**5 mL size aspirating pipette, ungraduated, sterile, single use**

**Who needs it and why**
- Cell culture labs suck spent liquid out of flasks, dishes, plates and tubes, many times a day.
- The liquid runs through the pipette into a collection flask. Nothing is measured.

**Reach and size**
- Reaches the floor of a vessel 250 mm deep with the hand outside, through a 10 mm mouth.
- Works in plate wells 11 mm deep. To keep the liquid in view, whatever is inside the well is at most 3.5 mm across.
- At most 380 mm long, to fit the carton.
- Holds at least 5 mL; weighs at most 9 g, since all of it becomes waste.

**Suction**
- Pumps give 20 to 60 kPa below room pressure, 80 kPa at most.
- At least 5 mL/s of water at 20 kPa, held upright.
- A clump that gets in must not jam further up.

**Connects to**
- Soft suction hose, 6.4 to 7 mm bore, pushed on 10 to 20 mm: at most 30 N to fit, at least 10 N to pull off.
- Or a handpiece's rubber nose, narrowing from 9.3 to 4.3 mm over 22 mm.

**Handling**
- Bears 2 N sideways on the tip, held 40 mm from the rear end, with a factor of two against breaking.

**Environment**
- 0 to 40 °C.
- Water, buffers and culture media; dilute bleach and dilute ethanol in a short rinse.
- The user must see the liquid inside.
- Sterility assurance level of one in a million; three years' shelf life.

**Volume**
- 2,000,000 a year.

## Design

**What the brief comes down to**

The pipette is a long lever with a small hole at one end and a seal at the other. Three cases to work out follow from the brief:

- **Side load:** 2 N at the tip, held 40 mm from the rear.
- **Flow:** 5 mL/s with only 20 kPa available, part of which is spent on lifting the water.
- **Vacuum:** 80 kPa pressing the wall inward.

**Design decisions**

1. **One plain tube from tip to hose.** The alternative is a moulded tip welded to an extruded tube. It puts a seam in the flow path, where clumps can catch, and in the clear zone that the user watches. One piece has no weld in either place.

2. **Length 344 mm.** Fingers within 50 mm of the rear end leave 294 mm ahead of them. That reaches the floor of a 250 mm vessel with 44 mm to spare, and stays 36 mm inside the carton limit. More length would add mass, and bending at the grip.

3. **Barrel 8 mm across, set by the two connections.**
   - At 7 mm, a hose of 7 mm bore would not be stretched and could not seal.
   - At 9 mm, the rim would meet the handpiece's cone only 1.3 mm inside its mouth.
   - At 8 mm, every listed hose is stretched by 14 to 25%, and the rim meets the cone 5.7 mm in, with depth left to wedge.
   - The rear end is cut square at full diameter. It has no barb or mouthpiece, because the stretched hose seals on the smooth wall.
   - Only the first 10 mm from the rear end are 8 mm across under the hose. At that width all along, a 6.4 mm hose pushed on 20 mm would need about 32 N (0.1 MPa × 25 / 19.4 × π × 8 mm × 20 mm × 0.5), over the 30 N allowed. The next 14 mm are therefore a waist, 7 mm across with a 2 mm cone at each end.

4. **Wall 1 mm, so the barrel's bore is 6 mm.** The moment at the grip is 2 N × 304 mm = 608 N·mm. The section modulus is 34.4 mm³, so the stress is 18 MPa. Polystyrene breaks at about 42 MPa, which gives a factor of 2.4.
   - A 0.7 mm wall gives 22.5 MPa and a factor of 1.9, which fails.
   - A 1.5 mm wall makes the barrel alone 9.9 g, which also fails.
   - A slimmer 6 × 1 mm tube gives 36 MPa and holds only about 4 mL.

5. **Clear medical polystyrene.** It is transparent and stiff, can be sterilised by radiation, and stands water, media and a short dilute rinse.
   - Glass of the same shape would weigh about 16 g (7.1 cm³ × 2.2 g/cm³).
   - Polypropylene is hazy and much less stiff.
   - The price is brittleness.

6. **Opening 1.5 mm.** Lifting water 344 mm takes 3.4 kPa, which leaves 16.6 kPa. Entry, friction and exit cost about 1.85 velocity heads, so the water moves at √(2 × 16,600 / 1,850) = 4.2 m/s. Through 1.77 mm² that is about 7.5 mL/s. A 1.2 mm opening would pass about 4.7 mL/s and miss the target.

7. **Nose 2.4 mm across.** This leaves 0.45 mm of wall round the opening. A 2 mm opening with the same wall and neck curve would be 3.5 mm across at 11 mm, which uses up the well's limit.

8. **A hollow neck instead of a straight cone.** A cone from 2.4 to 8 mm over the same 33 mm would be 4.3 mm across at 11 mm from the nose, too thick for the well. The neck starts parallel and curves outward at 200 mm radius, so it is only 3.0 mm across there. A 75 mm flare and a 15 mm shoulder follow, all tangent. The shoulder's crest is 8.2 mm across, 33 mm from the nose. The outside reaches the straight barrel at 37 mm.

9. **The narrowest place is at the mouth.** The bore is 1.5 mm for the first 15 mm, then opens into the barrel. Anything that passes the opening meets nothing narrower behind it. The drilled hole ends where the flaring bore reaches the same diameter, so there is no ledge.

10. **Blow moulding, then drilling.**
    - Injection moulding the whole tube would need a core 57 bore diameters long, with draft.
    - Drawing the hot tube out freely is a sound one-piece route. It thins the wall at the tip by itself and leaves no parting lines, but it needs a drawing line, which this shop lacks.
    - A blow mould fixes the neck's curves, and 2,000,000 a year carries the tooling.
    - An even 1 mm wall leaves only a 0.4 mm hole at the nose, far too small for the flow, so the opening is drilled.

**What making asks of the shape**

- **Mould:** two polished, lapped halves, parted through the axis. Round sections, tangent curves and the waist's shallow cones release freely and keep the wall even.
- **Parison:** about 6.5 mm outside with a 1.5 mm wall, blown from the rear. It is slimmer than the barrel and its waist, so the halves close without pinching flash where the hose seals.
- **Neck:** the first 27 mm or so is slimmer than the parison, which must be drawn down there before the mould shuts.
- **Ends:** both trimmed square, free of burrs and cracks.
- **Opening:** 1.5 mm drill, 15 mm deep. At ten diameters it needs a nest and a guide bush to stay central in the thin nose.

**Bought parts**

None in the pipette. The bag and carton are packing.

**Order of assembly**

1. Blow the tube, trim both ends and drill the opening.
2. Blow out the drilling dust with ionised air; check opening and straightness.
3. Bag with the tips aligned, and seal.
4. Pack, irradiate and release by dose.

**Check against the brief**

| Target | Verdict |
|---|---|
| 250 mm vessel, hand outside | Met: 294 mm ahead of the fingers |
| 10 mm mouth | Met: 8.2 mm at the widest |
| 3.5 mm across in an 11 mm well | Met: 3.0 mm at the well's rim |
| Length up to 380 mm | Met: 344 mm |
| Holds 5 mL | Met: about 9 mL |
| Up to 9 g | Met: 7.1 cm³ × 1.05 g/cm³ = 7.5 g |
| 5 mL/s at 20 kPa | To be tested; worked at about 7.5 mL/s |
| Clumps do not jam | Met in shape: the opening is the narrowest place |
| 80 kPa vacuum | Met: 2 × 0.08 × 4² / (4² − 3²) = 0.4 MPa of hoop compression in the barrel, against about 42 MPa; buckling would take some 17 MPa of outside pressure (2 × 3,000 MPa × (1 / 7)³) |
| 2 N on the tip, factor two | Met: 18 MPa at the grip, factor 2.4; about 9 MPa in the neck. The blown wall must be at least 0.8 mm at the grip to keep the factor of two, to be measured on first samples |
| Hose: 30 N on, 10 N off | To be tested; a 6.7 mm hose, stretched 19.4% at full width, presses there with about 0.1 MPa and less on the waist. Over 15 mm it grips with some 30 N, so about 15 N on (friction 0.5) and 18 N off (0.6). The tightest, 6.4 mm, needs about 24 N over 20 mm: 19.4 N for 12 mm, the cone counted as full width (0.1 MPa × 25 / 19.4 × π × 8 mm × 12 mm × 0.5), and 4.3 N for 8 mm of waist (0.1 MPa × 9.4 / 19.4 × π × 7 mm × 8 mm × 0.5). The loosest, 7 mm, only 10 mm on, holds with about 11 N (0.1 MPa × 14.3 / 19.4 × π × 8 mm × 10 mm × 0.6) |
| Handpiece | To be tested for sealing; the rim meets the cone 5.7 mm in |
| 0 to 40 °C and the listed liquids | Met by the material, which softens only near 90 °C, for short dilute rinses only; whether ethanol crazes the drilled nose is to be tested |
| Liquid visible | Met in the barrel, apart from two hairlines; the drilled first 15 mm may look hazier, to be tested |
| Sterility and shelf life | To be tested by dose and ageing |
| 2,000,000 a year | Not shown yet: it means one every 16 s, day and night. Blowing cycle and number of cavities to be worked out; drilling rate to be tested |

**Weak spots, accepted or still open**

- **Brittle and springy.** About 4.7 N sideways on the tip snaps the barrel at the grip (42 MPa × 34.4 mm³ / 304 mm). Held only behind the waist, as by a handpiece, it snaps there at about 3.2 N (42 MPa × 24.9 mm³ / 332 mm), a factor of only 1.6 at 2 N. This stays open: the buyer must say whether the factor of two also holds in a handpiece, and if so the waist needs a wall of about 1.8 mm, from a parison made thicker there. Users should push and pull within 50 mm of the rear end, with the fingers ahead of the waist.
- **Neck forming.** Drawing the parison down is the least certain step. First samples must be checked for pinch marks and uneven wall.
- **Parting lines.** Two hairlines run along the tube and under the hose. They must be smooth enough not to leak.
- **Square nose.** It can cling to a flat floor, with up to 0.36 N at full vacuum (4.5 mm² × 0.08 MPa). Tilting or lifting frees it.
- **No autoclave.** Polystyrene would soften, so it is sterilised by radiation instead.

design.py (build123d, millimetres) builds the pieces and their assembly, and ends with product, the parts list, where each made piece names the folder of its shop programs. Its other words: order: each copy with the way it comes from, and how far; stands: false if it is held, hung or bolted down; yearly: how many are made in a year; spec: the ratings, loads, sizes and flows of such a product.

FILE: design.py
from math import acos, cos, degrees, radians

from build123d import *


LENGTH = 344
BARREL_D = 8  # the rear end is a standard serological pipette mouth end; it also takes a hose of 6.4 to 7 bore
WALL = 1  # even through barrel, shoulder and flare
SEAL_L = 10  # full width from the rear end, where the hose seals and holds
WAIST_D = 7  # slimmer beyond that, so that the tightest hose still goes on
WAIST_L = 14  # with its conical ends; it reaches past the deepest hose, 20 on
WAIST_CONE = 2  # length of each conical end
OPENING_D = 1.5  # the narrowest place of the passage, which sets the flow
OPENING_L = 15  # it runs out into the widening bore without a step
NOSE_D = 2.4

# From the nose to the barrel the outside is a run of tangent arcs: hollow neck, hollow flare, round shoulder, run-out.
NECK_R = 200
NECK_ANGLE = 6
FLARE_R = 75
SHOULDER_R = 15
SWELL_D = 8.2  # the shoulder stands a little proud of the barrel
RUNOUT_R = 60

HOSE_ON = 15  # length of barrel inside the suction hose
SEAT = 3  # travel in a handpiece's rubber nose after first contact
DIP = 100  # reach into a flask
GRIP_BACK = 40  # from the rear end to the fingers

FLARE_RISE = (SWELL_D - NOSE_D) / 2 - NECK_R * (1 - cos(radians(NECK_ANGLE)))
SHOULDER_ANGLE = degrees(acos((FLARE_R * cos(radians(NECK_ANGLE)) + SHOULDER_R - FLARE_RISE) / (FLARE_R + SHOULDER_R)))
RUNOUT_ANGLE = degrees(acos(1 - (SWELL_D - BARREL_D) / 2 / (SHOULDER_R + RUNOUT_R)))
AXIS_Z = SWELL_D / 2  # it lies along y, nose to the front


def form(inset=0):
    """The pipette's outer form as a solid, nose on z = 0; set in by the wall, it is the bore."""
    with BuildPart() as body:
        with BuildSketch(Plane.XZ):
            with BuildLine():
                neck = JernArc((NOSE_D / 2 - inset, 0), (0, 1), NECK_R + inset, -NECK_ANGLE)
                flare = JernArc(neck @ 1, neck % 1, FLARE_R + inset, NECK_ANGLE - SHOULDER_ANGLE)
                shoulder = JernArc(flare @ 1, flare % 1, SHOULDER_R - inset, SHOULDER_ANGLE + RUNOUT_ANGLE)
                runout = JernArc(shoulder @ 1, shoulder % 1, RUNOUT_R + inset, -RUNOUT_ANGLE)
                barrel, waist = BARREL_D / 2 - inset, WAIST_D / 2 - inset
                rear = LENGTH - SEAL_L
                front = rear - WAIST_L
                Polyline(runout @ 1, (barrel, front), (waist, front + WAIST_CONE), (waist, rear - WAIST_CONE),
                         (barrel, rear), (barrel, LENGTH), (0, LENGTH), (0, 0), neck @ 0)
            make_face()
        revolve(axis=Axis.Z)
    return body.part


def make_pipette():
    """One clear tube from nose to rear end, cut square at both, with no joint, no scale and no plug."""
    with BuildPart() as pipette:
        add(form())
        add(form(WALL), mode=Mode.SUBTRACT)
        with BuildSketch():
            Circle(OPENING_D / 2)
        extrude(amount=OPENING_L, mode=Mode.SUBTRACT)
    return pipette.part


def act(name, mate, by, curve):
    """A move along the axis, the barrel pinched near its rear end and the mate in the other hand; mm against N."""
    return {"act": name, "mate": mate, "from": curve[0][0], "to": curve[-1][0], "grip": "Pipette-1",
            "at": [0, LENGTH - GRIP_BACK, AXIS_Z], "by": [by], "curve": curve, "source": "worked"}


if __name__ == "__main__":
    pipette = make_pipette()
    assembly = Compound(children=[
        Location((0, 0, AXIS_Z), (-90, 0, 0)) * pipette,  # Pipette-1
    ])

GRAMS = 7.5
WEIGHT = GRAMS / 100  # N
VACUUM = 0.8  # bar below room pressure, at the rear end; it presses the wall inward
DRAG = 2  # N, sideways on the nose as it is run over a flask's floor
PULL_OFF = 18  # N, breakaway from the hose at a static friction of 0.6

product = {
    "name": "5 mL aspirating pipette, ungraduated",
    "yearly": 2000000,
    "pieces": {"Pipette": {"folder": "pipette", "material": "PS medical", "finish": "clear"}},
    "order": [{"put": ["Pipette-1"]}],
    "stands": False,
    "spec": {
        "size": [LENGTH, SWELL_D, SWELL_D],
        "grams": GRAMS,
        "mates": [["Pipette-1", "serological pipette"]],
        "wetted": ["Pipette-1"],
        "meets": ["water", "ethanol", "bleach"],  # the last two only diluted, in a short rinse
        "range_c": [0, 40],
        "bar": VACUUM,
        "loads": [{"in": "Pipette-1", "bar": -VACUUM},
                  {"on": "Pipette-1", "newtons": PULL_OFF, "way": [0, 1, 0], "at": [0, LENGTH, AXIS_Z]},
                  {"on": "Pipette-1", "newtons": DRAG, "way": [1, 0, 0], "at": [0, 0, AXIS_Z]}],
        "flows": [{"of": "water", "bar": VACUUM, "in": [0, 1, AXIS_Z], "out": [0, LENGTH - 1, AXIS_Z], "bore": OPENING_D}],
        "acts": [
            act("lift", "bag", "weight", [[0, WEIGHT], [LENGTH, WEIGHT]]),
            # A soft hose of 6.7 bore presses with about 0.1 MPa at full width and less on the waist: 15 N at a friction
            # of 0.5. Its rim takes the first 4 N.
            act("push into hose", "suction hose", "friction of the stretched hose",
                [[0, 0], [1, 4], [SEAL_L, 13], [HOSE_ON, 15]]),
            # The weight and drag of the hose are left out of the next two
            act("dip", "culture flask", "weight", [[0, -WEIGHT], [DIP, -WEIGHT]]),
            # The nose clings to a flat floor until it is lifted, and the full bore then runs empty.
            act("withdraw", "culture flask", "suction", [[DIP, 0.5], [DIP - 1, 2 * WEIGHT], [0, WEIGHT]]),
            act("pull out of hose", "suction hose", "friction of the stretched hose",
                [[HOSE_ON, 0], [HOSE_ON - 1, PULL_OFF], [HOSE_ON - 2, 14], [SEAL_L, 13], [0, 0]]),
            # A handpiece may stand in for the hose; its cone is taken to press with 21 N at a friction of 0.6
            act("push into handpiece", "nose", "wedging in the rubber cone", [[0, 0], [1, 3], [SEAT, 15]]),
            act("pull out of handpiece", "nose", "wedging in the rubber cone", [[SEAT, 0], [SEAT - 0.5, 10], [0, 0]]),
        ],
    },
}
